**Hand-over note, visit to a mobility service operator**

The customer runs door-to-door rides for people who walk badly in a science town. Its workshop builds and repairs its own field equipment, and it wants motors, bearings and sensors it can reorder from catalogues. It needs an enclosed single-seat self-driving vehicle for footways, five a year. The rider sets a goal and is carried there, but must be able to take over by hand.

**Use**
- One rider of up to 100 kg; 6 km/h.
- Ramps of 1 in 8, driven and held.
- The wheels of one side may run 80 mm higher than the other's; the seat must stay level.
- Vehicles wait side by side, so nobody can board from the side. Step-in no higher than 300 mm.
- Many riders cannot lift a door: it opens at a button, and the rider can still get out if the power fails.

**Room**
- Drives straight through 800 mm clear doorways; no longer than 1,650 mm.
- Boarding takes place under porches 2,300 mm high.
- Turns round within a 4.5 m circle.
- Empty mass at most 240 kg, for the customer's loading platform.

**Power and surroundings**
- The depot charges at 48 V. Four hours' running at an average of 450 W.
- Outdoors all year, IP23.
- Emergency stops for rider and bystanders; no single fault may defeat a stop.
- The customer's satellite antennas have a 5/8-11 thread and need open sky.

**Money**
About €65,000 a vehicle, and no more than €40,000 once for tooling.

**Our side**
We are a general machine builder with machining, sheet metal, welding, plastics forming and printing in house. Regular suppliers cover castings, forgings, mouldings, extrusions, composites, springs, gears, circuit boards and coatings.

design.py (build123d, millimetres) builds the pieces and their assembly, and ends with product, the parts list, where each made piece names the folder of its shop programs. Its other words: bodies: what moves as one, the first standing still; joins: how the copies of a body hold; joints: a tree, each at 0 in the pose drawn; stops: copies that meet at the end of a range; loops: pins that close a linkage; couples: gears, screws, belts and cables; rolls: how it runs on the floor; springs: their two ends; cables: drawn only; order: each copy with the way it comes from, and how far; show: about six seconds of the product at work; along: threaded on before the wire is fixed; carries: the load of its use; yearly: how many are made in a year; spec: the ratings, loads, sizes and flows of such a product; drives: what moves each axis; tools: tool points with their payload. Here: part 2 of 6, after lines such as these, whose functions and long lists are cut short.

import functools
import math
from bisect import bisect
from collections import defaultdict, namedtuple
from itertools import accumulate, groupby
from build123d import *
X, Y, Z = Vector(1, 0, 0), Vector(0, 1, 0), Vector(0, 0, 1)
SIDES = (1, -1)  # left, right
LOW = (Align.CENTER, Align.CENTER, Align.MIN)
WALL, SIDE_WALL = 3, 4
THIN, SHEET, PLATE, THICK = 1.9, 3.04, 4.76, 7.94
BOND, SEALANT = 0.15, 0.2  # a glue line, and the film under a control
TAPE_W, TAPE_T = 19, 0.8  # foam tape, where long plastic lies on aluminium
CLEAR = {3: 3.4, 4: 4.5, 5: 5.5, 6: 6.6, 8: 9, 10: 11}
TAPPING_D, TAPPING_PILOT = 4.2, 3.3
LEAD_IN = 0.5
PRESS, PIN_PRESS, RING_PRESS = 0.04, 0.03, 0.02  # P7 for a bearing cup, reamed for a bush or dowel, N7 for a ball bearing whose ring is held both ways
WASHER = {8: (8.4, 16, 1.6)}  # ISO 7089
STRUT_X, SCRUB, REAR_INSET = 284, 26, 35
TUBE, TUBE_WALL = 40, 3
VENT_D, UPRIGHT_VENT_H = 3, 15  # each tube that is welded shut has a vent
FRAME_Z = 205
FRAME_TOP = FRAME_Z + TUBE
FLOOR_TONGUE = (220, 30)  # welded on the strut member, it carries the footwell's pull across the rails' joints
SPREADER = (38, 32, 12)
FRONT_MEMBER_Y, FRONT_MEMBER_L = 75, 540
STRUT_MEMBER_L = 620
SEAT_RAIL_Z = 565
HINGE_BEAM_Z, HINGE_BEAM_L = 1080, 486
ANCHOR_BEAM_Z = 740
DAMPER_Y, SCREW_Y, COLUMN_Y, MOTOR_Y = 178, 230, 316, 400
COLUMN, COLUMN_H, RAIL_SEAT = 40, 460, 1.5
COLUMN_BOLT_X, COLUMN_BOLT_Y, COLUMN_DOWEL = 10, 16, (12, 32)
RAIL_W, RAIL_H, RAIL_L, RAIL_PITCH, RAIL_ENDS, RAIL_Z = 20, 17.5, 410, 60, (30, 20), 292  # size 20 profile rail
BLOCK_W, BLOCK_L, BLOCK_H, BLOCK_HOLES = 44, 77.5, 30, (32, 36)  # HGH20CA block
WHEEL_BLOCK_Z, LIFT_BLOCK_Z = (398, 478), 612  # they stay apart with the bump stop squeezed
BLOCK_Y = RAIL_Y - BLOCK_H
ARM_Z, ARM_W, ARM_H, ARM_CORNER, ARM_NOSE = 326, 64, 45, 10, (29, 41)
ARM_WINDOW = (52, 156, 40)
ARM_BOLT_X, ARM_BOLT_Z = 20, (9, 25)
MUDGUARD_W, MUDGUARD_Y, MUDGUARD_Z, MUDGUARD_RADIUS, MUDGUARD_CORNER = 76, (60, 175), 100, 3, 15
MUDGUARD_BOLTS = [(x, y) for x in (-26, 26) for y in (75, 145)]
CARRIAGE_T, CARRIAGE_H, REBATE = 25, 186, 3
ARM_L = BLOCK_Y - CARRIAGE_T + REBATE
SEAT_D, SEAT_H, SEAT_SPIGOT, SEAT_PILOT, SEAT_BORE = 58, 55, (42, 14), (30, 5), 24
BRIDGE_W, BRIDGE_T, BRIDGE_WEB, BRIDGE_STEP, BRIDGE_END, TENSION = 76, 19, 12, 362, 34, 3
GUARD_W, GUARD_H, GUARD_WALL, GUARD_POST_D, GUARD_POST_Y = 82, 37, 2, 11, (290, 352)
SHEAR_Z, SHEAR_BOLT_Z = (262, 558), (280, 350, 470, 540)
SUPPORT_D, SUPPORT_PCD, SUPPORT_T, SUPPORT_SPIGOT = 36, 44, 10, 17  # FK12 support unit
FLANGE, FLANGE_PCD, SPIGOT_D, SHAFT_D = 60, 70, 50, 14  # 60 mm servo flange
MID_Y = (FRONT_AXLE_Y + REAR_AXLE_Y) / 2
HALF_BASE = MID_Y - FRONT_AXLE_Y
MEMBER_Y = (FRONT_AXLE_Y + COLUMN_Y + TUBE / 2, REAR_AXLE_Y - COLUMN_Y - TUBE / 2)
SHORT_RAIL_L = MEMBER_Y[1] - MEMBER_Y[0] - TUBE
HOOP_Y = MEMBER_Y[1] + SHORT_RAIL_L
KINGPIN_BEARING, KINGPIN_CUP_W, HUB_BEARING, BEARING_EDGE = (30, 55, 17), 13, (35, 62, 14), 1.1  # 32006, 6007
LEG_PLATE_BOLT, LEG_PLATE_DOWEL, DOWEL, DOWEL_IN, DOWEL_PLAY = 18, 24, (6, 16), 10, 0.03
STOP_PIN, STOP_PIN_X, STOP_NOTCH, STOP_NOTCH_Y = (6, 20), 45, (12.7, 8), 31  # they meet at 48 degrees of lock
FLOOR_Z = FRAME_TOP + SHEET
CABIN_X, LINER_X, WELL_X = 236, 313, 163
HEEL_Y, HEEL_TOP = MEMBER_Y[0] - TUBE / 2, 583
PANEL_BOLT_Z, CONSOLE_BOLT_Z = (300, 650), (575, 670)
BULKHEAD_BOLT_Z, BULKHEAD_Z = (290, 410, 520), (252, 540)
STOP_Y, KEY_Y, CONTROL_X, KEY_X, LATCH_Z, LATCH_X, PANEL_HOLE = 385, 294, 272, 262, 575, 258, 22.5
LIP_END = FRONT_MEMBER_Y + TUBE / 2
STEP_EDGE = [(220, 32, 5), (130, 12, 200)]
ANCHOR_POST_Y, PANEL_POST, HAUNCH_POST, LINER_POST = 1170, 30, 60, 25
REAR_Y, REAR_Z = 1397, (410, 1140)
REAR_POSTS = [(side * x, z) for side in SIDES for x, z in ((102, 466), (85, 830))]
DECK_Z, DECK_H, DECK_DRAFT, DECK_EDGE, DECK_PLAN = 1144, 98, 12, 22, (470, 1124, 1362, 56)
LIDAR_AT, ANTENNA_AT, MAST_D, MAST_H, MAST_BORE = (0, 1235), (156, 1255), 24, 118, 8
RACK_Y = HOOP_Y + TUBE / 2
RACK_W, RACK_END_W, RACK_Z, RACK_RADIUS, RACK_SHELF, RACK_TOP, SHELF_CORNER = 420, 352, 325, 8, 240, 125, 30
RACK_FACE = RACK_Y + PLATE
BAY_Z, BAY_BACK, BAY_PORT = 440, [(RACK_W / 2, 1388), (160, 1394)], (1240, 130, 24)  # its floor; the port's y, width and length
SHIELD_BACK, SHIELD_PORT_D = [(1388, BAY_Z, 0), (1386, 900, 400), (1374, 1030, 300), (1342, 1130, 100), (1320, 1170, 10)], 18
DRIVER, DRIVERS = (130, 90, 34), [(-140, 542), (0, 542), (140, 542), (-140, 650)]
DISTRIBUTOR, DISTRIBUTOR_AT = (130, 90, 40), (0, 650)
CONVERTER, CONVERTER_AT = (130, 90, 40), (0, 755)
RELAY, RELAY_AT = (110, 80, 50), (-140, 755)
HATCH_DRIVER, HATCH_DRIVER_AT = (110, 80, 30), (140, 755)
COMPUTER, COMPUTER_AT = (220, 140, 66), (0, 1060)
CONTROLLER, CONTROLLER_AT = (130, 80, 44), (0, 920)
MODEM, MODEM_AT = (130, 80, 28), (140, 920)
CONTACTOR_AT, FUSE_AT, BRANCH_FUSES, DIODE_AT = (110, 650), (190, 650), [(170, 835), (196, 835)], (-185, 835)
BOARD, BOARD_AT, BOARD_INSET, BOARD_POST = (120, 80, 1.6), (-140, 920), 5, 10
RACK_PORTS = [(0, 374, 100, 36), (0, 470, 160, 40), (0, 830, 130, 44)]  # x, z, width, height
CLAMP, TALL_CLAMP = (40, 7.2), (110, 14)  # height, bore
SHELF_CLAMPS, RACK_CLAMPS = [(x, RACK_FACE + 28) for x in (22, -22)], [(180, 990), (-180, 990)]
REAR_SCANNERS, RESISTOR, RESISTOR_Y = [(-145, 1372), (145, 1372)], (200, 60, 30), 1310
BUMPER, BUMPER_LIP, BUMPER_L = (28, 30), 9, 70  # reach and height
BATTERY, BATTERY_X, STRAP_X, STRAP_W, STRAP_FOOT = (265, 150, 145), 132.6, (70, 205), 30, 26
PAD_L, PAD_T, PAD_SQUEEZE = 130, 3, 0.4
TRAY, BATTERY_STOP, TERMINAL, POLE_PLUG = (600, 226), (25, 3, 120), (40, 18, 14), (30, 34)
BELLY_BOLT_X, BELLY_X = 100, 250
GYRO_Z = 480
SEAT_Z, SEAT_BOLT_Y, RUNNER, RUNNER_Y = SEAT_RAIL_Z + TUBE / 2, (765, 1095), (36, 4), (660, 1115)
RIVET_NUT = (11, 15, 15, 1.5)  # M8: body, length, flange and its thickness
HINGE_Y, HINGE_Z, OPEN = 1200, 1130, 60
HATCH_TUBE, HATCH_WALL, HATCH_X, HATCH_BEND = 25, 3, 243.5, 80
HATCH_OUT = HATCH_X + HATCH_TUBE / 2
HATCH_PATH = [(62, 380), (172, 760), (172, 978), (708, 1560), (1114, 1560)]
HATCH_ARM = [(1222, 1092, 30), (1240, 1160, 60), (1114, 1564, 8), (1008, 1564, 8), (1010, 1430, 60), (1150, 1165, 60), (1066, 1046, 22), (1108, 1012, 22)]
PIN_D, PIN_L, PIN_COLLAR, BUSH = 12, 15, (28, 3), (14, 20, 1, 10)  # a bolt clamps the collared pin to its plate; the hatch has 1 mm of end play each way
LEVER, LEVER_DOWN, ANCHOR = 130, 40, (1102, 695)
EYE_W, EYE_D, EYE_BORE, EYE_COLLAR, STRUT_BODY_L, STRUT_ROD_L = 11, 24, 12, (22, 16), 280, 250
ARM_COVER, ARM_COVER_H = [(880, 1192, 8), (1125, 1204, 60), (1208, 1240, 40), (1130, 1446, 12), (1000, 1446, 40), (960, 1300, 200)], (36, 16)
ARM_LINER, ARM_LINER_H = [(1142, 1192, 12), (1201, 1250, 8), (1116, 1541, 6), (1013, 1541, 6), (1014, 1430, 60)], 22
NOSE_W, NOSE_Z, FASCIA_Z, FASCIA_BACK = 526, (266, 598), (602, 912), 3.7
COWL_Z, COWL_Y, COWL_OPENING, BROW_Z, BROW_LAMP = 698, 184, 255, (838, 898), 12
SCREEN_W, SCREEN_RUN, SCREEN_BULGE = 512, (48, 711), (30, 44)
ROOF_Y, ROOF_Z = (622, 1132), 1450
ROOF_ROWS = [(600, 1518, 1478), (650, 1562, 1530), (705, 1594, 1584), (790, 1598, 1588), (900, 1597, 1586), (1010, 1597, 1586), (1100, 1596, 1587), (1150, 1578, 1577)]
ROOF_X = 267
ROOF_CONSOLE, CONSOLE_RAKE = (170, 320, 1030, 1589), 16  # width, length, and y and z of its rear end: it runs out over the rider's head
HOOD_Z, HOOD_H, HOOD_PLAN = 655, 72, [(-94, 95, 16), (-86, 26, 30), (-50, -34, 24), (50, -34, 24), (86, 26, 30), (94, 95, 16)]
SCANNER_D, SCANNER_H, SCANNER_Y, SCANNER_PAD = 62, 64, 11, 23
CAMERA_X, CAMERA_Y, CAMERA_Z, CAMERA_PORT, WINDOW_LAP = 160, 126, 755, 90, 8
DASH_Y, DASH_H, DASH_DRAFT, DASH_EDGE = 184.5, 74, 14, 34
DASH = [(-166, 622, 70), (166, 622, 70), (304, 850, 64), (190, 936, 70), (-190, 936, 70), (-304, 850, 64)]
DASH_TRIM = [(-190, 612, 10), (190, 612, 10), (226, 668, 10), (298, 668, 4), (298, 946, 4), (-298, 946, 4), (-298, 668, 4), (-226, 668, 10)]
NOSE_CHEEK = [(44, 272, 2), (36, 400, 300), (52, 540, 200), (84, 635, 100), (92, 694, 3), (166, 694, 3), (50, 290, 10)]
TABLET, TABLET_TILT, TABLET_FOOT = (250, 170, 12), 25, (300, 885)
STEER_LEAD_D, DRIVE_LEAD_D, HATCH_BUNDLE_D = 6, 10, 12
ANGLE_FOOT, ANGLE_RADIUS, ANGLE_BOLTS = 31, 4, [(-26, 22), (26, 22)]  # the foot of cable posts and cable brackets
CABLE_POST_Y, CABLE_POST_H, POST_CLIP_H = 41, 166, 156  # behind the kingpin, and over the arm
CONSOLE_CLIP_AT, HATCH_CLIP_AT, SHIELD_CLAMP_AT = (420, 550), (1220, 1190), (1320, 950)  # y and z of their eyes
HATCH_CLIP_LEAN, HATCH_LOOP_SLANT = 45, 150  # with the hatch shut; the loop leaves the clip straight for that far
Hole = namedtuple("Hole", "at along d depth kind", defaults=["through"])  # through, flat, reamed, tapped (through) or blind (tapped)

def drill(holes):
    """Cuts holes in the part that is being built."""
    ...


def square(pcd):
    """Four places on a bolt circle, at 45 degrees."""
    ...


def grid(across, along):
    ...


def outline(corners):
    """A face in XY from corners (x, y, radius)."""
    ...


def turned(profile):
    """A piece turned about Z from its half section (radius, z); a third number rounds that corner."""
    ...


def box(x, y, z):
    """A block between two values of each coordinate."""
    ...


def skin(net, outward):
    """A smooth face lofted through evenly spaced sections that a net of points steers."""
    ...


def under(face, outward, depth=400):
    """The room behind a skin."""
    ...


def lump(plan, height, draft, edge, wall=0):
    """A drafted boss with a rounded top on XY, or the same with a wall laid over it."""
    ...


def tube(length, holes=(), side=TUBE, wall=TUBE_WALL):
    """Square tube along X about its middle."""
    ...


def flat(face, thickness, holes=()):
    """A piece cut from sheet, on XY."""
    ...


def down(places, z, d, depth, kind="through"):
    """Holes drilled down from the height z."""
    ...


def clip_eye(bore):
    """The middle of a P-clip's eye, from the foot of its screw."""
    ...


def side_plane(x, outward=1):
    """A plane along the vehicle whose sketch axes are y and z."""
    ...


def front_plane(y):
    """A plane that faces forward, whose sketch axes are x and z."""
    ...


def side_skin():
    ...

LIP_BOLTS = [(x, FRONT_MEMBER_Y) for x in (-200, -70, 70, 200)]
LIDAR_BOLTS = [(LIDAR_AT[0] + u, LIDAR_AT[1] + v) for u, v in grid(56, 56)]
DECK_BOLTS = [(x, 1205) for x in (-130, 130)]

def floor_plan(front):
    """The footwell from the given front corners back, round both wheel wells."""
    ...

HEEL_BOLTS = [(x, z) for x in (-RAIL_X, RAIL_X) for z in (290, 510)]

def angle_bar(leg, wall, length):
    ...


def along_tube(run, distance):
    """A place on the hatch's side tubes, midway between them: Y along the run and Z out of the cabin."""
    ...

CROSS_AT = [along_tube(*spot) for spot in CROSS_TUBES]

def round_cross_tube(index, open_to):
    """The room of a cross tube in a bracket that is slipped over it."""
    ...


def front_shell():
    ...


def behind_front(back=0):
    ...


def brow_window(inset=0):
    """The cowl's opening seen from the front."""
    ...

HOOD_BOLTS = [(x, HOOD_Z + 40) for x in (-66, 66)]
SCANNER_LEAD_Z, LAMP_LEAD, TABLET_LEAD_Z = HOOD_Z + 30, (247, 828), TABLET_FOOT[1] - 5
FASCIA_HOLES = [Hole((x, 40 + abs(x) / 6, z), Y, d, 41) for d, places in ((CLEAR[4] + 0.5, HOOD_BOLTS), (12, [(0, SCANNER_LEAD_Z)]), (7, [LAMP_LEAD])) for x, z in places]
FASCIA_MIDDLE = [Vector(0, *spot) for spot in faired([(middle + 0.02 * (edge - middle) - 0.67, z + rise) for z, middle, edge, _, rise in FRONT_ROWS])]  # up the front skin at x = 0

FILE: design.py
NOSE_BUTTON_AT = Plane(FASCIA_MIDDLE[25] + Y * FASCIA_BACK, x_dir=X, z_dir=X.cross(FASCIA_MIDDLE[26] - FASCIA_MIDDLE[24])).offset(WALL + BOND)
FASCIA_HOLES += [Hole(NOSE_BUTTON_AT.offset(1).origin, -NOSE_BUTTON_AT.z_dir, PANEL_HOLE, WALL + 2)]


def make_sensor_fascia():
    with BuildPart() as part:
        add(Pos(0, FASCIA_BACK, 0) * front_shell())
        add(box((-NOSE_W / 2, NOSE_W / 2), (-100, 200), FASCIA_Z), mode=Mode.INTERSECT)
        drill(FASCIA_HOLES + [Hole((side * CAMERA_X, 0, CAMERA_Z), Y, CAMERA_PORT, 150) for side in SIDES])
    return part.part


WINDOW_BACK = FASCIA_BACK + WALL + 2 * BOND


def camera_window(side):
    """Clear sheet behind one of the fascia's round ports."""
    half = CAMERA_PORT / 2 + WINDOW_LAP
    with BuildPart() as part:
        add(Pos(0, WINDOW_BACK, 0) * front_shell())
        add(box((side * CAMERA_X - half, side * CAMERA_X + half), (-100, 200), (CAMERA_Z - half, CAMERA_Z + half)), mode=Mode.INTERSECT)
    return part.part


def make_left_camera_window():
    return camera_window(1)


def make_right_camera_window():
    return camera_window(-1)


def make_cowl():
    with BuildPart() as part:
        add(front_shell())
        add(box((-400, 400), (-100, COWL_Y), (COWL_Z, 1200)), mode=Mode.INTERSECT)
        extrude(front_plane(0) * brow_window(), amount=150, dir=Y, mode=Mode.SUBTRACT)
    return part.part


def make_brow_lamp():
    with BuildPart() as part:
        add(Pos(0, 0.4, 0) * front_shell())
        extrude(front_plane(0) * brow_window(0.5), amount=150, dir=Y, mode=Mode.INTERSECT)
        extrude(front_plane(0) * brow_window(BROW_LAMP + 3), amount=150, dir=Y, mode=Mode.SUBTRACT)
        add(box((-300, 300), (0, 150), (500, BROW_Z[0] - 24)), mode=Mode.SUBTRACT)
    return part.part


SCANNER_TOP = HOOD_Z + HOOD_H - 8
SCANNER_FOOT = SCANNER_TOP - SCANNER_PAD
SCANNER_BOLTS = [(x, SCANNER_Y) for x in (-20, 20)]


def make_scanner_hood():
    with BuildPart() as part:
        add(Pos(0, 0, HOOD_Z) * lump(outline(HOOD_PLAN), HOOD_H, 4, 10))
        with BuildSketch(Plane.XY.offset(HOOD_Z)):
            add(outline(HOOD_PLAN))
            offset(amount=-9, kind=Kind.INTERSECTION)
        extrude(amount=SCANNER_TOP - HOOD_Z, mode=Mode.SUBTRACT)
        for x, z in HOOD_BOLTS:
            add(box((x - 9, x + 9), (33, 80), (z - 9, SCANNER_TOP + 2)))
        add(Solid.make_cylinder(SCANNER_D / 2, SCANNER_PAD, Plane((0, SCANNER_Y, SCANNER_FOOT))))
        add(behind_front(FASCIA_BACK - WALL - 0.4), mode=Mode.SUBTRACT)
        drill([Hole((x, 70, z), -Y, TAPPING_PILOT, 33, "flat") for x, z in HOOD_BOLTS] + down(SCANNER_BOLTS, HOOD_Z + HOOD_H, CLEAR[4], HOOD_H))
    return part.part


SCREEN_AT = along_tube(2, 0).offset(HATCH_TUBE / 2 + TAPE_T)


@functools.cache
def screen_skin():
    stations = [(-280, 0), (-262, 0), (-245, 0), (-228, 0), (-212, 0), (-150, 0.72), (0, 1.12)]
    stations += [(-x, share) for x, share in stations[-2::-1]]
    ends, middle = SCREEN_BULGE
    rows = [(SCREEN_RUN[0] - 20, ends), (220, middle), (480, middle), (SCREEN_RUN[1] + 20, ends)]
    return skin([[(x, y, share * bulge) for x, share in stations] for y, bulge in rows], Z)


def make_windscreen():
    with BuildPart() as part:
        thicken(screen_skin(), amount=WALL)
        add(box((-SCREEN_W / 2, SCREEN_W / 2), SCREEN_RUN, (-10, 100)), mode=Mode.INTERSECT)
    return part.part


@functools.cache
def roof_skin():
    net = []
    for y, middle, shoulder in ROOF_ROWS:
        half = [(ROOF_X + 9, ROOF_Z - 25), (ROOF_X + 4.5, (ROOF_Z + shoulder) / 2 - 10), (ROOF_X, shoulder - 12), (ROOF_X - 4, shoulder + 2), (ROOF_X - 40, shoulder + 6),
                (120, middle - 0.15 * (middle - shoulder)), (0, middle)]
        net.append([(-x, y, z) for x, z in half] + [(x, y, z) for x, z in half[-2::-1]])
    return skin(net, Z)


def under_roof():
    return Pos(0, 0, -BOND) * under(roof_skin(), Z)


def make_roof():
    with BuildPart() as part:
        thicken(roof_skin(), amount=WALL)
        add(box((-300, 300), ROOF_Y, (ROOF_Z, 1700)), mode=Mode.INTERSECT)
    return part.part


def make_roof_console():
    width, length, y, z = ROOF_CONSOLE
    plan = outline([(-width / 2, length, 36), (width / 2, length, 36), (width / 2 - 4, 0, 72), (-width / 2 + 4, 0, 72)])
    hanging = Plane((0, y, z), x_dir=X, z_dir=-Z).rotated((CONSOLE_RAKE, 0, 0)).offset(-100)
    with BuildPart() as part:
        add(hanging * lump(plan, 100, 1, 6))
        with BuildSketch(hanging):
            add(plan)
            offset(amount=-14)
        extrude(amount=100 - WALL, mode=Mode.SUBTRACT)
        add(under_roof(), mode=Mode.INTERSECT)
        add(round_cross_tube(3, 1), mode=Mode.SUBTRACT)
    return part.part


def dash_form(wall=0):
    """The dash's tool: a flange and the knee bolster that rises from it."""
    base = Plane((0, DASH_Y, 0), x_dir=X, z_dir=Y)
    with BuildPart() as part:
        add(box((-320, 320), (DASH_Y - 10, DASH_Y + wall), (590, 990)))
        add(base * lump(outline([(x, -z, r) for x, z, r in DASH]), DASH_H, DASH_DRAFT, DASH_EDGE, wall))
    return part.part


DASH_BOLT_Z = (906, 930)
DASH_HOLES = [Hole((side * HATCH_X, DASH_Y + WALL, z), -Y, 5, WALL) for side in SIDES for z in DASH_BOLT_Z] + [Hole((0, DASH_Y + DASH_H + WALL, TABLET_LEAD_Z), -Y, 12, WALL)]


def make_dash():
    with BuildPart() as part:
        add(dash_form(WALL))
        add(dash_form(), mode=Mode.SUBTRACT)
        extrude(front_plane(DASH_Y - 5) * outline(DASH_TRIM), amount=200, dir=Y, mode=Mode.INTERSECT)
        drill(DASH_HOLES)
    return part.part


DASH_PAD = (150, 10, 690)  # half width, thickness, and how high it reaches


def make_dash_pad():
    """Foam round the dash's lower edge, which hangs over the entry while the hatch is open."""
    half, thickness, top = DASH_PAD
    with BuildPart() as part:
        add(dash_form(WALL + thickness))
        add(dash_form(WALL + BOND), mode=Mode.SUBTRACT)
        add(box((-half, half), (DASH_Y + WALL + thickness + 1, 300), (590, top)), mode=Mode.INTERSECT)
    return part.part


def make_left_arm_cover():
    inner, (tip, root) = HATCH_OUT + THICK + BOND, ARM_COVER_H
    slope = Plane((inner + tip, *ARM_COVER[0][:2]), z_dir=(ARM_COVER[2][0] - ARM_COVER[0][0], tip - root, 0))
    with BuildPart() as part:
        extrude(side_plane(inner) * outline(ARM_COVER), amount=tip + 5, dir=X)
        split(bisect_by=slope, keep=Keep.BOTTOM)
        chamfer(part.faces().sort_by(Axis.X)[-1].edges(), 4)
        with BuildPart(mode=Mode.SUBTRACT):
            with BuildSketch(side_plane(inner)):
                add(outline(ARM_COVER))
                offset(amount=-7)
                with Locations((1075, 1400), (1135, 1280)):  # bonding posts
                    Circle(20, mode=Mode.SUBTRACT)
            extrude(amount=tip)
            split(bisect_by=slope.offset(-3), keep=Keep.BOTTOM)
    return part.part


def make_right_arm_cover():
    with BuildPart() as part:
        add(mirror(make_left_arm_cover(), Plane.YZ, mode=Mode.PRIVATE))
    return part.part


def make_left_arm_liner():
    """The inner face of a hatch arm; the cables run under it, and come and go by its open rear edge."""
    face = side_plane(HATCH_OUT - ARM_LINER_H)
    with BuildPart() as part:
        extrude(face * outline(ARM_LINER), amount=ARM_LINER_H - BOND, dir=X)
        chamfer(part.faces().sort_by(Axis.X)[0].edges(), 1.5)
        with BuildSketch(face.offset(WALL)):
            add(outline(ARM_LINER))
            offset(amount=-5)
            with Locations((1174, 1393)):
                Rectangle(60, 276, rotation=16)
            with Locations((1050, 1450), (1125, 1270)):  # bonding posts
                Circle(10, mode=Mode.SUBTRACT)
        extrude(amount=ARM_LINER_H, mode=Mode.SUBTRACT)
    return part.part


def make_right_arm_liner():
    with BuildPart() as part:
        add(mirror(make_left_arm_liner(), Plane.YZ, mode=Mode.PRIVATE))
    return part.part


def make_left_cowl_block():
    with BuildPart() as part:
        add(box((HATCH_OUT + BOND, 320), (116, COWL_Y - 2), (COWL_Z + 1, COWL_Z + 22)))
        add(Pos(-BOND, 0, 0) * behind_front(), mode=Mode.INTERSECT)
    return part.part


def make_right_cowl_block():
    with BuildPart() as part:
        add(mirror(make_left_cowl_block(), Plane.YZ, mode=Mode.PRIVATE))
    return part.part


def make_nose_cheek():
    return flat(outline(NOSE_CHEEK), WALL)


NOSE_LINER_AT = along_tube(0, 0).offset(-HATCH_TUBE / 2 - WALL)
STRIKER_RUN, STRIKER_BOLT = 220, 24
NOSE_LINER_RUNS = (50, STRIKER_RUN - STRIKER_BOLT, STRIKER_RUN + STRIKER_BOLT)
NOSE_LINER_HOLES = down([(side * HATCH_X, run) for side in SIDES for run in NOSE_LINER_RUNS], WALL, 5, WALL)


def make_nose_liner():
    half = HATCH_OUT - 1
    return flat(outline([(-half, -80, 12), (half, -80, 12), (half, 304, 4), (-half, 304, 4)]), WALL, NOSE_LINER_HOLES)


def saddle(index, width):
    """A block that sits on the outer side of a cross tube."""
    return CROSS_AT[index] * box((-width / 2, width / 2), (-HATCH_TUBE / 2 - 6, HATCH_TUBE / 2 + 6), (-HATCH_TUBE / 2 + 2, HATCH_TUBE / 2 + 8))


def make_nose_bracket():
    z = CROSS_AT[0].origin.Z
    with BuildPart() as part:
        add(box((-150, 150), (-30, 22), (z - 14, z + 22)))
        for x in (-144, -48, 48, 144):
            add(box((x - 4, x + 4), (0, 60), (z - 8, z + 16)))
        add(saddle(0, 300))
        add(behind_front(), mode=Mode.INTERSECT)
        add(round_cross_tube(0, -1), mode=Mode.SUBTRACT)
    return part.part


FASCIA_BRACKET_Y = 72


def make_fascia_bracket():
    z = CROSS_AT[1].origin.Z
    with BuildPart() as part:
        for back, heights in ((0, (545, FASCIA_Z[0] - 2)), (FASCIA_BACK, (FASCIA_Z[0] - 4, 730))):
            with BuildPart():
                for x, _ in HOOD_BOLTS:
                    add(box((x - 14, x + 14), (-30, FASCIA_BRACKET_Y), heights))
                add(behind_front(back), mode=Mode.INTERSECT)
        for x, _ in HOOD_BOLTS:
            add(box((x - 9, x + 9), (FASCIA_BRACKET_Y - 2, 130), (z - 12, z + 18)))
        add(saddle(1, 170))
        add(round_cross_tube(1, -1), mode=Mode.SUBTRACT)
        drill([Hole((x, FASCIA_BRACKET_Y, h), -Y, CLEAR[4], 30) for x, h in HOOD_BOLTS])
    return part.part


CAMERA_HOLES = [Hole((x, CAMERA_Y + 6, CAMERA_Z), -Y, CLEAR[4], 6) for x in (-45, 45)]


def make_brow_bracket():
    z = CROSS_AT[2].origin.Z
    with BuildPart() as part:
        add(box((-70, 70), (40, 156), (z + 34, z + 44)))
        for x in (-65, 0, 65):
            add(box((x - 4, x + 4), (40, 156), (z + 40, z + 90)))
        add(behind_front(), mode=Mode.INTERSECT)
        add(box((-70, 70), (CAMERA_Y, CAMERA_Y + 6), (CAMERA_Z - 14, z + 36)))
        for x in (-66, 0, 66):
            add(box((x - 4, x + 4), (CAMERA_Y, 158), (CAMERA_Z + 14, z + 36)))
        add(saddle(2, 200))
        add(round_cross_tube(2, -1), mode=Mode.SUBTRACT)
        drill(CAMERA_HOLES)
    return part.part


def make_roof_bracket():
    with BuildPart() as part:
        add(saddle(4, 260))
        for x in (-110, 0, 110):
            add(CROSS_AT[4] * box((x - 15, x + 15), (-16, 16), (0, 80)))
        add(under_roof(), mode=Mode.INTERSECT)
        add(round_cross_tube(4, -1), mode=Mode.SUBTRACT)
    return part.part


TABLET_AT = Plane((0, *TABLET_FOOT), x_dir=-X, z_dir=(0, math.cos(math.radians(TABLET_TILT)), math.sin(math.radians(TABLET_TILT))))
CRADLE_HOLES = [Hole(TABLET_AT.from_local_coords((x, 122.5, -5)), TABLET_AT.z_dir, CLEAR[4], 5) for x in (-37.5, 37.5)]  # upper pair of VESA 75


def make_tablet_cradle():
    face = DASH_Y + DASH_H + WALL + BOND
    with BuildPart() as part:
        for x in (-45, 45):
            back = [(*list(TABLET_AT.from_local_coords((0, v, -1)))[1:], 0) for v in (-6, 70)]
            extrude(side_plane(x) * outline([(face, TABLET_FOOT[1] - 32, 0), *back, (face, TABLET_FOOT[1] + 50, 0)]), amount=12, both=True)
        add(TABLET_AT * box((-62, 62), (-6, 135), (-5, 0)))
        add(TABLET_AT * box((-62, 62), (-6, -0.3), (0, TABLET[2])))
        add(TABLET_AT * box((-14, 14), (16, 60), (-6, 1)), mode=Mode.SUBTRACT)
        drill(CRADLE_HOLES)
    return part.part


FENDER_BOLT_X = FRONT_MEMBER_L / 2 - 25


def make_left_fender_bracket():
    end, half = FRONT_MEMBER_L / 2, TUBE / 2 - TUBE_WALL - 0.25
    middle = FRAME_Z + TUBE / 2
    with BuildPart() as part:
        add(box((end + 1, 360), (10, 108), (middle + 8, FLOOR_Z + 2)))
        add(Pos(-BOND, BOND, 0) * under(side_skin(), X, 150), mode=Mode.INTERSECT)
        add(box((end - 45, end + 12), (FRONT_MEMBER_Y - half, FRONT_MEMBER_Y + half), (middle - half, middle + half)))
        drill([Hole((FENDER_BOLT_X, FRONT_MEMBER_Y, middle - half), Z, TAPPING_PILOT, 14, "flat")])
    return part.part


def make_right_fender_bracket():
    with BuildPart() as part:
        add(mirror(make_left_fender_bracket(), Plane.YZ, mode=Mode.PRIVATE))
    return part.part


# Frame
def bolt_pair(x, y):
    """A bolt hole in a tube's upper wall, over the hole that its head goes in by."""
    return [Hole((x, y, TUBE / 2), -Z, CLEAR[8], TUBE_WALL), Hole((x, y, -TUBE / 2), Z, 15, TUBE_WALL)]


FRONT_RAIL_L = MEMBER_Y[0] - FRONT_MEMBER_Y - TUBE
UPRIGHT_L = HINGE_BEAM_Z - TUBE / 2 - FRAME_TOP
SEAT_POST_L = SEAT_RAIL_Z - TUBE / 2 - FRAME_TOP
SEAT_RAIL_L = HOOP_Y - MEMBER_Y[0]
SEAT_RAIL_Y = (HOOP_Y + MEMBER_Y[0] - TUBE) / 2
ANCHOR_BEAM_L = 2 * HATCH_OUT
BELLY_PILOTS = [Hole((side * BELLY_BOLT_X, 0, -TUBE / 2), Z, TAPPING_PILOT, TUBE_WALL) for side in SIDES]
FRONT_MEMBER_HOLES = BELLY_PILOTS + down([(x, 0) for x, _ in LIP_BOLTS], TUBE / 2, TAPPING_PILOT, TUBE_WALL) + [Hole((side * FENDER_BOLT_X, 0, -TUBE / 2), Z, 4.5, TUBE_WALL) for side in SIDES]
STRUT_MEMBER_HOLES = BELLY_PILOTS + [h for side in SIDES for way in SIDES for h in bolt_pair(side * STRUT_X + way * COLUMN_BOLT_X, COLUMN_BOLT_Y - TUBE / 2)]
SEAT_RAIL_HOLES = down([(y - SEAT_RAIL_Y, 0) for y in SEAT_BOLT_Y], TUBE / 2, RIVET_NUT[0], TUBE_WALL)
SEAT_POST_HOLES = down([(z - FRAME_TOP - SEAT_POST_L / 2, 0) for _, z in HEEL_BOLTS[:2]], TUBE / 2, TAPPING_PILOT, TUBE_WALL)
TUBE_VENT, UPRIGHT_VENT = ([Hole((x, 0, -TUBE / 2), Z, VENT_D, TUBE_WALL)] for x in (0, UPRIGHT_VENT_H - UPRIGHT_L / 2))


def make_front_member():
    return tube(FRONT_MEMBER_L, FRONT_MEMBER_HOLES)


def make_front_rail():
    return tube(FRONT_RAIL_L, TUBE_VENT)


def make_strut_member():
    return tube(STRUT_MEMBER_L, STRUT_MEMBER_HOLES)


def make_short_rail():
    return tube(SHORT_RAIL_L, TUBE_VENT)


def make_upright():
    return tube(UPRIGHT_L, UPRIGHT_VENT)


def make_hinge_beam():
    return tube(HINGE_BEAM_L, TUBE_VENT)


def make_anchor_beam():
    return tube(ANCHOR_BEAM_L, TUBE_VENT)


def make_seat_post():
    return tube(SEAT_POST_L, SEAT_POST_HOLES)


def make_seat_rail():
    return tube(SEAT_RAIL_L, SEAT_RAIL_HOLES)


SPREADER_HOLES = down([(way * COLUMN_BOLT_X, COLUMN_BOLT_Y - TUBE / 2) for way in SIDES], SPREADER[2] / 2, CLEAR[8], SPREADER[2])


def make_spreader():
    """Lies inside a strut member, and brings the pull of a column's screws to the tube's side walls."""
    with BuildPart() as part:
        Box(*SPREADER)
        drill(SPREADER_HOLES)
    return part.part


def make_step_plate():
    half = [(STEP_EDGE[0][0], FRONT_MEMBER_Y - TUBE / 2, 0), *STEP_EDGE]
    return flat(outline(half + [(-x, y, r) for x, y, r in half[::-1]]), THICK)


SLEEVE_BORE = WASHER[8][0]
HINGE_PLATE_HOLES = down([(HINGE_Y, HINGE_Z)], THICK, SLEEVE_BORE, THICK)
ANCHOR_PLATE_HOLES = down([ANCHOR], THICK, SLEEVE_BORE, THICK) + down([(ANCHOR_POST_Y, ANCHOR_BEAM_Z)], THICK, 6, THICK, "tapped")


def make_hinge_plate():
    front, low = HOOP_Y - TUBE / 2 - 6, HINGE_BEAM_Z - TUBE / 2 - 6
    return flat(outline([(front, low, 5), (front + 58, low, 20), (HINGE_Y + 34, HINGE_Z - 2, 22), (HINGE_Y + 2, HINGE_Z + 32, 22), (front, low + 54, 10)]), THICK, HINGE_PLATE_HOLES)


def make_anchor_plate():
    (y, z), top, back = ANCHOR, ANCHOR_BEAM_Z + TUBE / 2 + 6, ANCHOR_POST_Y + 12
    return flat(outline([(y - 35, z - 18, 12), (y + 35, z - 18, 20), (back, ANCHOR_BEAM_Z - 12, 10), (back, top, 8), (y - 35, top, 5)]), THICK, ANCHOR_PLATE_HOLES)


def make_floor_plate():
    with BuildSketch() as plan:
        add(floor_plan([(250, LIP_END + 2, 3)]))
        with Locations((0, HEEL_Y)):
            RectangleRounded(FLOOR_TONGUE[0], 2 * FLOOR_TONGUE[1], 10)
    return flat(plan.face(), SHEET)


STRAP_BOLT_Y = BATTERY[1] / 2 + STRAP_FOOT - 8
TRAY_HOLES = down([(side * x, way * STRAP_BOLT_Y) for side in SIDES for x in STRAP_X for way in SIDES], PLATE, 4, PLATE, "tapped")


def make_battery_tray():
    with BuildSketch() as plan:
        RectangleRounded(*TRAY, 8)
    return flat(plan.face(), PLATE, TRAY_HOLES)


def make_battery_stop():
    return angle_bar(*BATTERY_STOP)


BELLY_BOLTS = [(side * BELLY_BOLT_X, y) for y in (FRONT_MEMBER_Y, *MEMBER_Y) for side in SIDES]


def make_belly_plate():
    front, back = FRONT_MEMBER_Y - TUBE / 2, MEMBER_Y[1] + TUBE / 2
    half = [(BELLY_X - 30, front, 8), (BELLY_X - 30, 110, 20), (WELL_X, 190, 40), (WELL_X, 410, 40), (BELLY_X, 520, 40), (BELLY_X, back, 8)]
    return flat(outline(half + [(-x, y, r) for x, y, r in half[::-1]]), SHEET, down(BELLY_BOLTS, SHEET, 5.5, SHEET))


BULKHEAD_HOLES = down([(side * STRUT_X, z) for side in SIDES for z in BULKHEAD_BOLT_Z], SHEET, CLEAR[6] + 0.4, SHEET)
GYRO_FEET = [(0, -32), (0, 32)]
GYRO_HOLES = down([(u, GYRO_Z + v) for u, v in GYRO_FEET], SHEET, CLEAR[4], SHEET)
WINDOW, WINDOWS = (80, 200, 20), [(side * x, 412) for side in SIDES for x in (76, 208)]


def make_bulkhead():
    half, (low, high) = STRUT_X + COLUMN / 2, BULKHEAD_Z
    with BuildSketch() as plan:
        with Locations((0, (low + high) / 2)):
            RectangleRounded(2 * half, high - low, 6)
        with Locations(*WINDOWS):
            RectangleRounded(*WINDOW, mode=Mode.SUBTRACT)
    return flat(plan.face(), SHEET, BULKHEAD_HOLES + GYRO_HOLES)


SHEAR_HALF = MID_Y - MEMBER_Y[0]
SHEAR_HOLES = (down([(way * SHEAR_HALF, z) for way in SIDES for z in SHEAR_BOLT_Z], SHEET, CLEAR[8], SHEET)
               + down([(way * SHEAR_HALF, PANEL_BOLT_Z[0]) for way in SIDES], SHEET, 16, SHEET))


def make_shear_plate():
    """Ties the two columns of a side together, against a load on one wheel alone."""
    with BuildSketch() as plan:
        with Locations((0, sum(SHEAR_Z) / 2)):
            RectangleRounded(2 * SHEAR_HALF + COLUMN, SHEAR_Z[1] - SHEAR_Z[0], 6)
    return flat(plan.face(), SHEET, SHEAR_HOLES)


def folded(path, thickness, radius, width):
    """A strip folded along a path (y, z) that runs down the middle of its thickness."""
    with BuildPart() as part:
        with BuildSketch(Plane.YZ):
            with BuildLine():
                FilletPolyline(*path, radius=radius + thickness / 2)
            trace(line_width=thickness)
        extrude(amount=width / 2, both=True)
    return part.part


STRAP_RADIUS, STRAP_PLAY, STRAP_H = 3, 0.2, BATTERY[2] + PAD_T - PAD_SQUEEZE
STRAP_HOLES = down([(0, way * STRAP_BOLT_Y) for way in SIDES], THIN, CLEAR[4] + 0.5, THIN)


def make_battery_strap():
    half, toe, top = BATTERY[1] / 2 + STRAP_PLAY + THIN / 2, BATTERY[1] / 2 + STRAP_FOOT, STRAP_H + THIN / 2
    with BuildPart() as part:
        add(folded([(-toe, THIN / 2), (-half, THIN / 2), (-half, top), (half, top), (half, THIN / 2), (toe, THIN / 2)], THIN, STRAP_RADIUS, STRAP_W))
        drill(STRAP_HOLES)
    return part.part


def make_battery_pad():
    with BuildSketch() as plan:
        RectangleRounded(STRAP_W, PAD_L, 3)
    return flat(plan.face(), PAD_T)


def feet(size):
    """The screws of a boxed unit."""
    return grid(size[0] - 12, size[1] - 16)


CONTACTOR_FEET, FUSE_FEET, BRANCH_FEET, SCANNER_FEET, RESISTOR_FEET = [(0, -34), (0, 34)], [(0, -46), (0, 46)], [(0, -28), (0, 28)], [(-15, 0), (15, 0)], [(-85, 0), (85, 0)]
BOARD_FEET = grid(BOARD[0] - 2 * BOARD_INSET, BOARD[1] - 2 * BOARD_INSET)
RACKED = [*((at, feet(DRIVER)) for at in DRIVERS), (CONVERTER_AT, feet(CONVERTER)), (COMPUTER_AT, feet(COMPUTER)), (CONTROLLER_AT, feet(CONTROLLER)),
          (MODEM_AT, feet(MODEM)), (CONTACTOR_AT, CONTACTOR_FEET), (FUSE_AT, FUSE_FEET), *((at, BRANCH_FEET) for at in (*BRANCH_FUSES, DIODE_AT)),
          (DISTRIBUTOR_AT, feet(DISTRIBUTOR)), (RELAY_AT, feet(RELAY)), (HATCH_DRIVER_AT, feet(HATCH_DRIVER))]
UNIT_HOLES = [Hole((x + u, RACK_FACE, z + v), -Y, 4, PLATE, "tapped") for (x, z), places in RACKED for u, v in places]
BOARD_HOLES = [Hole((BOARD_AT[0] + u, RACK_FACE, BOARD_AT[1] + v), -Y, 3, PLATE, "tapped") for u, v in BOARD_FEET]
POST_HOLES = [Hole((x, RACK_Y, z), Y, CLEAR[6], PLATE) for x, z in REAR_POSTS]
SHELF_BOLTS = [(x + u, y + v) for x, y in REAR_SCANNERS for u, v in SCANNER_FEET] + SHELF_CLAMPS + [(u, RESISTOR_Y + v) for u, v in RESISTOR_FEET]
SHELF_HOLES = [Hole((x, y, RACK_Z), Z, 5, PLATE) for x, y in SHELF_BOLTS]
CLAMP_HOLES = [Hole((x, RACK_Y, z), Y, 5, PLATE) for x, z in RACK_CLAMPS]
RACK_TOP_Z = DECK_Z + DECK_H
LIDAR_HOLES = [Hole((x, y, RACK_TOP_Z - PLATE), Z, CLEAR[6], PLATE) for x, y in LIDAR_BOLTS]
TOP_HOLES = LIDAR_HOLES + down([LIDAR_AT, ANTENNA_AT], RACK_TOP_Z, 17, PLATE) + down(DECK_BOLTS, RACK_TOP_Z, CLEAR[6], PLATE)
RACK_EDGE = [(RACK_END_W / 2, RACK_Z + 40), (RACK_W / 2, RACK_Z + 80), (RACK_W / 2, RACK_TOP_Z - 52), (RACK_END_W / 2, RACK_TOP_Z - 30)]


def make_rack():
    y, low, high = RACK_Y + PLATE / 2, RACK_Z + PLATE / 2, RACK_TOP_Z - PLATE / 2
    edge = [(RACK_END_W / 2, RACK_Z - 10), *RACK_EDGE, (RACK_END_W / 2, RACK_TOP_Z + 10)]
    with BuildPart() as part:
        add(folded([(RACK_Y + RACK_SHELF, low), (y, low), (y, high), (RACK_Y + RACK_TOP, high)], PLATE, RACK_RADIUS, RACK_W + 20))
        extrude(front_plane(RACK_Y - 5) * outline([(x, z, 0) for x, z in edge] + [(-x, z, 0) for x, z in edge[::-1]]), amount=300, dir=Y, mode=Mode.INTERSECT)
        fillet(part.edges().filter_by(Axis.Z).group_by(Axis.Y)[-1], SHELF_CORNER)
        with BuildSketch(front_plane(RACK_Y)):
            for x, z, width, height in RACK_PORTS:
                with Locations((x, z)):
                    SlotOverall(width, height)
        extrude(amount=-PLATE, mode=Mode.SUBTRACT)
        drill(UNIT_HOLES + BOARD_HOLES + POST_HOLES + CLAMP_HOLES + SHELF_HOLES + TOP_HOLES)
    return part.part


SHIELD_PORT = (RACK_FACE + TALL_CLAMP[0], RACK_CLAMPS[0][1])
SHIELD_HOLES = down([SHIELD_PORT], SHEET, SHIELD_PORT_D, SHEET) + down([SHIELD_CLAMP_AT], SHEET, CLEAR[4], SHEET)


def make_splash_shield():
    """A side wall of the electrics' bay, from its floor up under the deck."""
    return flat(outline([(RACK_Y, BAY_Z, 0), *SHIELD_BACK, (RACK_Y, SHIELD_BACK[-1][1], 0)]), SHEET, SHIELD_HOLES)


def make_bay_floor():
    half = [(RACK_W / 2, RACK_FACE), *BAY_BACK]
    with BuildSketch() as plan:
        add(outline([(x, y, 0) for x, y in half] + [(-x, y, 0) for x, y in half[::-1]]))
        with Locations((0, BAY_PORT[0])):
            SlotOverall(*BAY_PORT[1:], mode=Mode.SUBTRACT)
    return flat(plan.face(), SHEET)

def make_rear_bumper():
    """A rubber section round the shelf's end, with a lip that is glued under it."""
    (reach, height), back = BUMPER, RACK_Y + RACK_SHELF
    with BuildPart() as part:
        for grow, z0, z1, mode in ((reach, -height / 2, height / 2, Mode.ADD), (BOND, -BOND, height, Mode.SUBTRACT), (-BUMPER_LIP, -height, 0, Mode.SUBTRACT)):
            with BuildSketch(Plane.XY.offset(RACK_Z + z0)):
                with Locations((0, RACK_Y)):
                    RectangleRounded(RACK_END_W + 2 * grow, 2 * (RACK_SHELF + grow), SHELF_CORNER + grow)
            extrude(amount=z1 - z0, mode=mode)
            if mode == Mode.ADD:
                fillet(part.edges().filter_by(Plane.XY), height / 3)
        split(bisect_by=front_plane(back - BUMPER_L), keep=Keep.BOTTOM)
    return part.part


POST_D, POST_L = 16, REAR_Y - RACK_FACE
COVER_POST_HOLES = [Hole((0, 0, 0), Z, 6, 14, "blind"), Hole((0, 0, POST_L), -Z, 6, 14, "blind")]


def make_cover_post():
    with BuildPart() as part:
        Cylinder(POST_D / 2, POST_L, align=LOW)
        drill(COVER_POST_HOLES)
    return part.part


MAST_STUD, MAST_TOP = (16, 20), (15.875, 16)  # M16 x 1.5 below, the 5/8-11 of survey antennas above
MAST_PITCH, MAST_RELIEF, MAST_RELIEF_W = 25.4 / 11, (13.6, 12.6), 4
MAST_PROFILE = [(MAST_BORE / 2, -MAST_STUD[1]), (MAST_STUD[0] / 2 - 1, -MAST_STUD[1]), (MAST_STUD[0] / 2, 1 - MAST_STUD[1]), (MAST_STUD[0] / 2, -MAST_RELIEF_W), (MAST_RELIEF[0] / 2, -MAST_RELIEF_W),
                (MAST_RELIEF[0] / 2, 0), (MAST_D / 2, 0), (MAST_D / 2, MAST_H), (MAST_RELIEF[1] / 2, MAST_H), (MAST_RELIEF[1] / 2, MAST_H + MAST_RELIEF_W), (MAST_TOP[0] / 2, MAST_H + MAST_RELIEF_W),
                (MAST_TOP[0] / 2, MAST_H + MAST_TOP[1] - 1.5), (MAST_TOP[0] / 2 - 1.5, MAST_H + MAST_TOP[1]), (MAST_BORE / 2, MAST_H + MAST_TOP[1])]


def make_antenna_mast():
    return turned(MAST_PROFILE)


# Hatch frame
def tube_hole(plane):
    return Hole(plane.from_local_coords((0, 0, -HATCH_TUBE / 2)), plane.z_dir, TAPPING_PILOT, HATCH_WALL)


HATCH_PORT, HATCH_PORT_D = along_tube(1, 75), 18
SIDE_TUBE_HOLES = [tube_hole(along_tube(0, run)) for run in NOSE_LINER_RUNS] + [tube_hole(along_tube(1, z - HATCH_PATH[1][1])) for z in DASH_BOLT_Z]
SIDE_TUBE_HOLES += [Hole(HATCH_PORT.from_local_coords((0, 0, HATCH_TUBE / 2)), -HATCH_PORT.z_dir, HATCH_PORT_D, HATCH_WALL)]


def make_side_tube():
    with BuildPart() as part:
        with BuildLine(Plane.YZ) as path:
            FilletPolyline(*HATCH_PATH, radius=HATCH_BEND)
        with BuildSketch(Plane(path.line @ 0, x_dir=X, z_dir=path.line % 0)):
            Rectangle(HATCH_TUBE, HATCH_TUBE)
            Rectangle(HATCH_TUBE - 2 * HATCH_WALL, HATCH_TUBE - 2 * HATCH_WALL, mode=Mode.SUBTRACT)
        sweep(path=path.line)
        drill(SIDE_TUBE_HOLES)
    return part.part


CROSS_TUBE_L = 2 * HATCH_X - HATCH_TUBE
CROSS_TUBE_VENT = down([(0, 0)], HATCH_TUBE / 2, VENT_D, HATCH_WALL)


def make_cross_tube():
    return tube(CROSS_TUBE_L, CROSS_TUBE_VENT, side=HATCH_TUBE, wall=HATCH_WALL)


LEVER_END = (HINGE_Y - LEVER * math.cos(math.radians(LEVER_DOWN)), HINGE_Z - LEVER * math.sin(math.radians(LEVER_DOWN)))
HATCH_CLIP_WAY = Y.rotate(Axis.X, HATCH_CLIP_LEAN)
HATCH_CLIP_BOLT = list(Vector(0, *HATCH_CLIP_AT) - HATCH_CLIP_WAY * clip_eye(HATCH_BUNDLE_D).X)[1:]
HATCH_ARM_HOLES = (down([(HINGE_Y, HINGE_Z)], THICK, BUSH[0] - PIN_PRESS, THICK, "reamed") + down([LEVER_END], THICK, SLEEVE_BORE, THICK)
                   + down([HATCH_CLIP_BOLT], THICK, 4, THICK, "tapped"))


def make_hatch_arm():
    return flat(outline(HATCH_ARM), THICK, HATCH_ARM_HOLES)


def sleeve_profile(collar, d, length):
    """A hollow pin with a collar, which an M8 bolt clamps to its plate."""
    return [(SLEEVE_BORE / 2, 0), (collar[0] / 2, 0), (collar[0] / 2, collar[1]), (d / 2 - 0.03, collar[1]), (d / 2 - 0.03, length - 0.3), (d / 2 - 0.33, length), (SLEEVE_BORE / 2, length)]


SLEEVE_L = EYE_COLLAR[1] + EYE_W + 0.5
SLEEVE_PROFILE, PIN_PROFILE = sleeve_profile(EYE_COLLAR, EYE_BORE, SLEEVE_L), sleeve_profile(PIN_COLLAR, PIN_D, PIN_L)


def make_eye_sleeve():
    return turned(SLEEVE_PROFILE)


def make_hinge_pin():
    return turned(PIN_PROFILE)


# Struts
RAIL_BOLT_Z = [RAIL_ENDS[0] + k * RAIL_PITCH for k in range((RAIL_L - sum(RAIL_ENDS)) // RAIL_PITCH + 1)]
RAIL_SEAT_HOLES = [Hole((0, RAIL_SEAT, RAIL_Z - FRAME_TOP + z), Y, 5, 13, "blind") for z in RAIL_BOLT_Z]
COLUMN_END_HOLES = [Hole((way * COLUMN_BOLT_X, COLUMN_BOLT_Y, z), along, 8, 20, "blind") for z, along in ((0, Z), (COLUMN_H, -Z)) for way in SIDES]
COLUMN_SIDE_HOLES = [Hole((way * COLUMN / 2, COLUMN / 2, z - FRAME_TOP), -X * way, 6, 12, "blind") for way in SIDES for z in PANEL_BOLT_Z]
COLUMN_SHEAR_HOLES = [Hole((way * COLUMN / 2, COLUMN / 2, z - FRAME_TOP), -X * way, 8, 11, "blind") for way in SIDES for z in SHEAR_BOLT_Z]
COLUMN_BACK_HOLES = [Hole((0, COLUMN, z - FRAME_TOP), -Y, 6, 16, "blind") for z in BULKHEAD_BOLT_Z]
COLUMN_CROSS_HOLES = [Hole((COLUMN / 2, COLUMN / 2, z - FRAME_TOP), -X, CLEAR[8], COLUMN) for z in CONSOLE_BOLT_Z]
COLUMN_DOWELS = [(way * COLUMN_DOWEL[0], COLUMN_DOWEL[1]) for way in SIDES]
COLUMN_DOWEL_HOLES = down(COLUMN_DOWELS, COLUMN_H, DOWEL[0] - PIN_PRESS, DOWEL_IN, "reamed")
COLUMN_HOLES = COLUMN_END_HOLES + COLUMN_SIDE_HOLES + COLUMN_SHEAR_HOLES + COLUMN_BACK_HOLES + COLUMN_CROSS_HOLES + COLUMN_DOWEL_HOLES
RAIL_SEAT_W = RAIL_W + 0.2


def make_column():
    with BuildPart() as part:
        add(box((-COLUMN / 2, COLUMN / 2), (0, COLUMN), (0, COLUMN_H)))
        add(box((-RAIL_SEAT_W / 2, RAIL_SEAT_W / 2), (0, RAIL_SEAT), (0, COLUMN_H)), mode=Mode.SUBTRACT)
        drill(RAIL_SEAT_HOLES + COLUMN_HOLES)
    return part.part


def bridge_places(y, places):
    """The same places over both struts of a side; y counts from a wheel."""
    return [(u, way * (y + v - HALF_BASE)) for way in SIDES for u, v in places]


BRIDGE_L = 2 * (HALF_BASE - SCREW_Y + BRIDGE_END)
BRIDGE_BOLT_HOLES = down(bridge_places(COLUMN_Y + COLUMN_BOLT_Y, [(way * COLUMN_BOLT_X, 0) for way in SIDES]), BRIDGE_T, CLEAR[8], BRIDGE_T)
BRIDGE_DOWEL_HOLES = down(bridge_places(COLUMN_Y, COLUMN_DOWELS), BRIDGE_T, DOWEL[0] + DOWEL_PLAY, BRIDGE_T, "reamed")  # they set each screw to its rail
SUPPORT_HOLES = [Hole((x, y, 0), Z, 4, 8, "blind") for x, y in bridge_places(SCREW_Y, square(SUPPORT_PCD))]
GUARD_HOLES = down(bridge_places(0, [(0, y) for y in GUARD_POST_Y]), BRIDGE_T, 4, 10, "blind")
WEB_HALF = HALF_BASE - BRIDGE_STEP
SUPPORT_SEATS, MOTOR_SEATS, MOTOR_SLOTS = bridge_places(SCREW_Y, [(0, 0)]), bridge_places(MOTOR_Y, [(0, 0)]), bridge_places(MOTOR_Y, square(FLANGE_PCD))
SLOT_W, SPIGOT_SLOT_W, SUPPORT_BORE = 6, SPIGOT_D + 0.6, SUPPORT_D + 0.2


def make_bridge():
    with BuildSketch() as plan:
        RectangleRounded(BRIDGE_W, BRIDGE_L, 12)
        with Locations(*SUPPORT_SEATS):
            Circle(SUPPORT_BORE / 2, mode=Mode.SUBTRACT)
        for places, width in ((MOTOR_SEATS, SPIGOT_SLOT_W), (MOTOR_SLOTS, SLOT_W)):  # slots to tension the belts
            with Locations(*places):
                SlotCenterToCenter(TENSION, width, rotation=90, mode=Mode.SUBTRACT)
    with BuildPart() as part:
        add(flat(plan.face(), BRIDGE_T, BRIDGE_BOLT_HOLES + BRIDGE_DOWEL_HOLES + SUPPORT_HOLES + GUARD_HOLES))
        Box(BRIDGE_W, 2 * WEB_HALF, BRIDGE_T - BRIDGE_WEB, align=LOW, mode=Mode.SUBTRACT)
    return part.part


GUARD_BOLT_HOLES = down([(0, y) for y in GUARD_POST_Y], GUARD_H, CLEAR[4], GUARD_H)
GUARD_CLAMP_HOLES = [Hole((0, sum(GUARD_POST_Y) / 2, GUARD_H - GUARD_WALL), Z, CLEAR[4], GUARD_WALL)]


def make_belt_guard():
    with BuildPart() as part:
        for wall, mode in ((0, Mode.ADD), (GUARD_WALL, Mode.SUBTRACT)):
            with BuildSketch():
                with Locations((0, (SCREW_Y + MOTOR_Y) / 2)):
                    RectangleRounded(GUARD_W - 2 * wall, MOTOR_Y - SCREW_Y + GUARD_W - 2 * wall, 16 - wall)
            extrude(amount=GUARD_H - wall, mode=mode)
        with Locations(*[(0, y) for y in GUARD_POST_Y]):
            Cylinder(GUARD_POST_D / 2, GUARD_H, align=LOW)
        drill(GUARD_BOLT_HOLES + GUARD_CLAMP_HOLES)
    return part.part


CARRIAGE_BORE, CARRIAGE_BORE_DEPTH = 10, 10.5
CARRIAGE_BLOCK_BOLTS = [(u, z - ARM_Z + v) for z in WHEEL_BLOCK_Z for u, v in grid(*BLOCK_HOLES)]
CARRIAGE_ARM_BOLTS = [(way * ARM_BOLT_X, z) for way in SIDES for z in ARM_BOLT_Z]
CARRIAGE_HOLES = down(CARRIAGE_BLOCK_BOLTS, CARRIAGE_T, CLEAR[5], CARRIAGE_T) + down(CARRIAGE_ARM_BOLTS, CARRIAGE_T, CLEAR[8], CARRIAGE_T)
CARRIAGE_PLAN = [(-ARM_W / 2, 0, 3), (ARM_W / 2, 0, 3), (ARM_W / 2, CARRIAGE_H, 8), (-ARM_W / 2, CARRIAGE_H, 8)]


def make_carriage_plate():
    with BuildPart() as part:
        extrude(outline(CARRIAGE_PLAN), amount=CARRIAGE_T)
        add(box((-ARM_W, ARM_W), (0, ARM_H), (CARRIAGE_T - REBATE, CARRIAGE_T)), mode=Mode.SUBTRACT)
        drill(CARRIAGE_HOLES + down(CARRIAGE_BLOCK_BOLTS, CARRIAGE_T, CARRIAGE_BORE, CARRIAGE_BORE_DEPTH, "flat"))
    return part.part


ARM_PLAN = [(-ARM_W / 2, -ARM_NOSE[0], ARM_CORNER), (0, -ARM_NOSE[1], 40), (ARM_W / 2, -ARM_NOSE[0], ARM_CORNER), (ARM_W / 2, ARM_L, 1), (-ARM_W / 2, ARM_L, 1)]
ARM_WINDOW_PLAN = [(way * ARM_WINDOW[2] / 2, y, 10) for way, y in ((-1, ARM_WINDOW[0]), (1, ARM_WINDOW[0]), (1, ARM_WINDOW[1]), (-1, ARM_WINDOW[1]))]
ARM_END_HOLES = [Hole((x, ARM_L, z), -Y, 8, 20, "blind") for x, z in CARRIAGE_ARM_BOLTS]
ARM_TOP_HOLES = down([(0, DAMPER_Y)], ARM_H, 8, 16, "blind") + down([(0, SCREW_Y)], ARM_H, 12, ARM_H)
ARM_GUARD_HOLES = [Hole((x, y, 0), Z, 4, 10, "blind") for x, y in MUDGUARD_BOLTS]
REDUCER_HOLES = down(square(FLANGE_PCD), ARM_H, 5, 16, "blind")
ARM_POST_HOLES = down([(x, CABLE_POST_Y + y) for x, y in ANGLE_BOLTS], ARM_H, 4, 10, "blind")
LEG_PLATE_BOLTS, LEG_PLATE_DOWELS = grid(2 * LEG_PLATE_BOLT, 2 * LEG_PLATE_BOLT), [(0, way * LEG_PLATE_DOWEL) for way in SIDES]
DRIVE_ARM_HOLES = down(LEG_PLATE_BOLTS, ARM_H, CLEAR[8], ARM_H)
DRIVE_ARM_DOWEL_HOLES = [Hole((x, y, 0), Z, DOWEL[0] + DOWEL_PLAY, DOWEL[1] - DOWEL_IN + 2, "reamed") for x, y in LEG_PLATE_DOWELS]
STOP_NOTCHES = [Hole((way * ARM_W / 2, STOP_NOTCH_Y, 0), Z, *STOP_NOTCH, "flat") for way in SIDES]
KINGPIN_BORE, KINGPIN_SEAT = 49, KINGPIN_BEARING[1] - PRESS


def arm_body():
    with BuildPart() as part:
        extrude(outline(ARM_PLAN), amount=ARM_H)
        extrude(outline(ARM_WINDOW_PLAN), amount=ARM_H, mode=Mode.SUBTRACT)
        drill(ARM_END_HOLES + ARM_TOP_HOLES + ARM_GUARD_HOLES + down([(0, SCREW_Y)], ARM_H, SEAT_PILOT[0], SEAT_PILOT[1] + 0.5, "flat"))
    return part.part


def mouth(d, z, way):
    """The lead-in at the mouth of a bore about Z; way points into the metal."""
    return Solid.make_cone(d / 2 + LEAD_IN, d / 2, LEAD_IN, Plane((0, 0, z), z_dir=Z * way))


def make_steering_arm():
    seat, width = KINGPIN_SEAT, KINGPIN_BEARING[2]
    with BuildPart() as part:
        add(arm_body())
        drill([Hole((0, 0, 0), Z, KINGPIN_BORE, ARM_H), Hole((0, 0, 0), Z, seat, width), Hole((0, 0, ARM_H), -Z, seat, width)] + REDUCER_HOLES + ARM_POST_HOLES + STOP_NOTCHES)
        add([mouth(seat, 0, 1), mouth(seat, ARM_H, -1)], mode=Mode.SUBTRACT)
    return part.part


def make_drive_arm():
    with BuildPart() as part:
        add(arm_body())
        drill(DRIVE_ARM_HOLES + DRIVE_ARM_DOWEL_HOLES)
    return part.part


MUDGUARD_HOLES = [Hole((x, y, -THIN), Z, CLEAR[4] + 0.5, THIN) for x, y in MUDGUARD_BOLTS]


def make_mudguard():
    """Hangs under a wheel's arm, and keeps the tyre's spray from rail, screw and damper."""
    front, flap = MUDGUARD_Y[0], MUDGUARD_Y[1] + THIN / 2
    with BuildPart() as part:
        add(folded([(front, -THIN / 2), (flap, -THIN / 2), (flap, MUDGUARD_Z - ARM_Z)], THIN, MUDGUARD_RADIUS, MUDGUARD_W))
        fillet(part.edges().filter_by(Axis.Y).group_by(Axis.Z)[0], MUDGUARD_CORNER)
        drill(MUDGUARD_HOLES)
    return part.part


BRACKET_BACK = BLOCK_Y - SCREW_Y
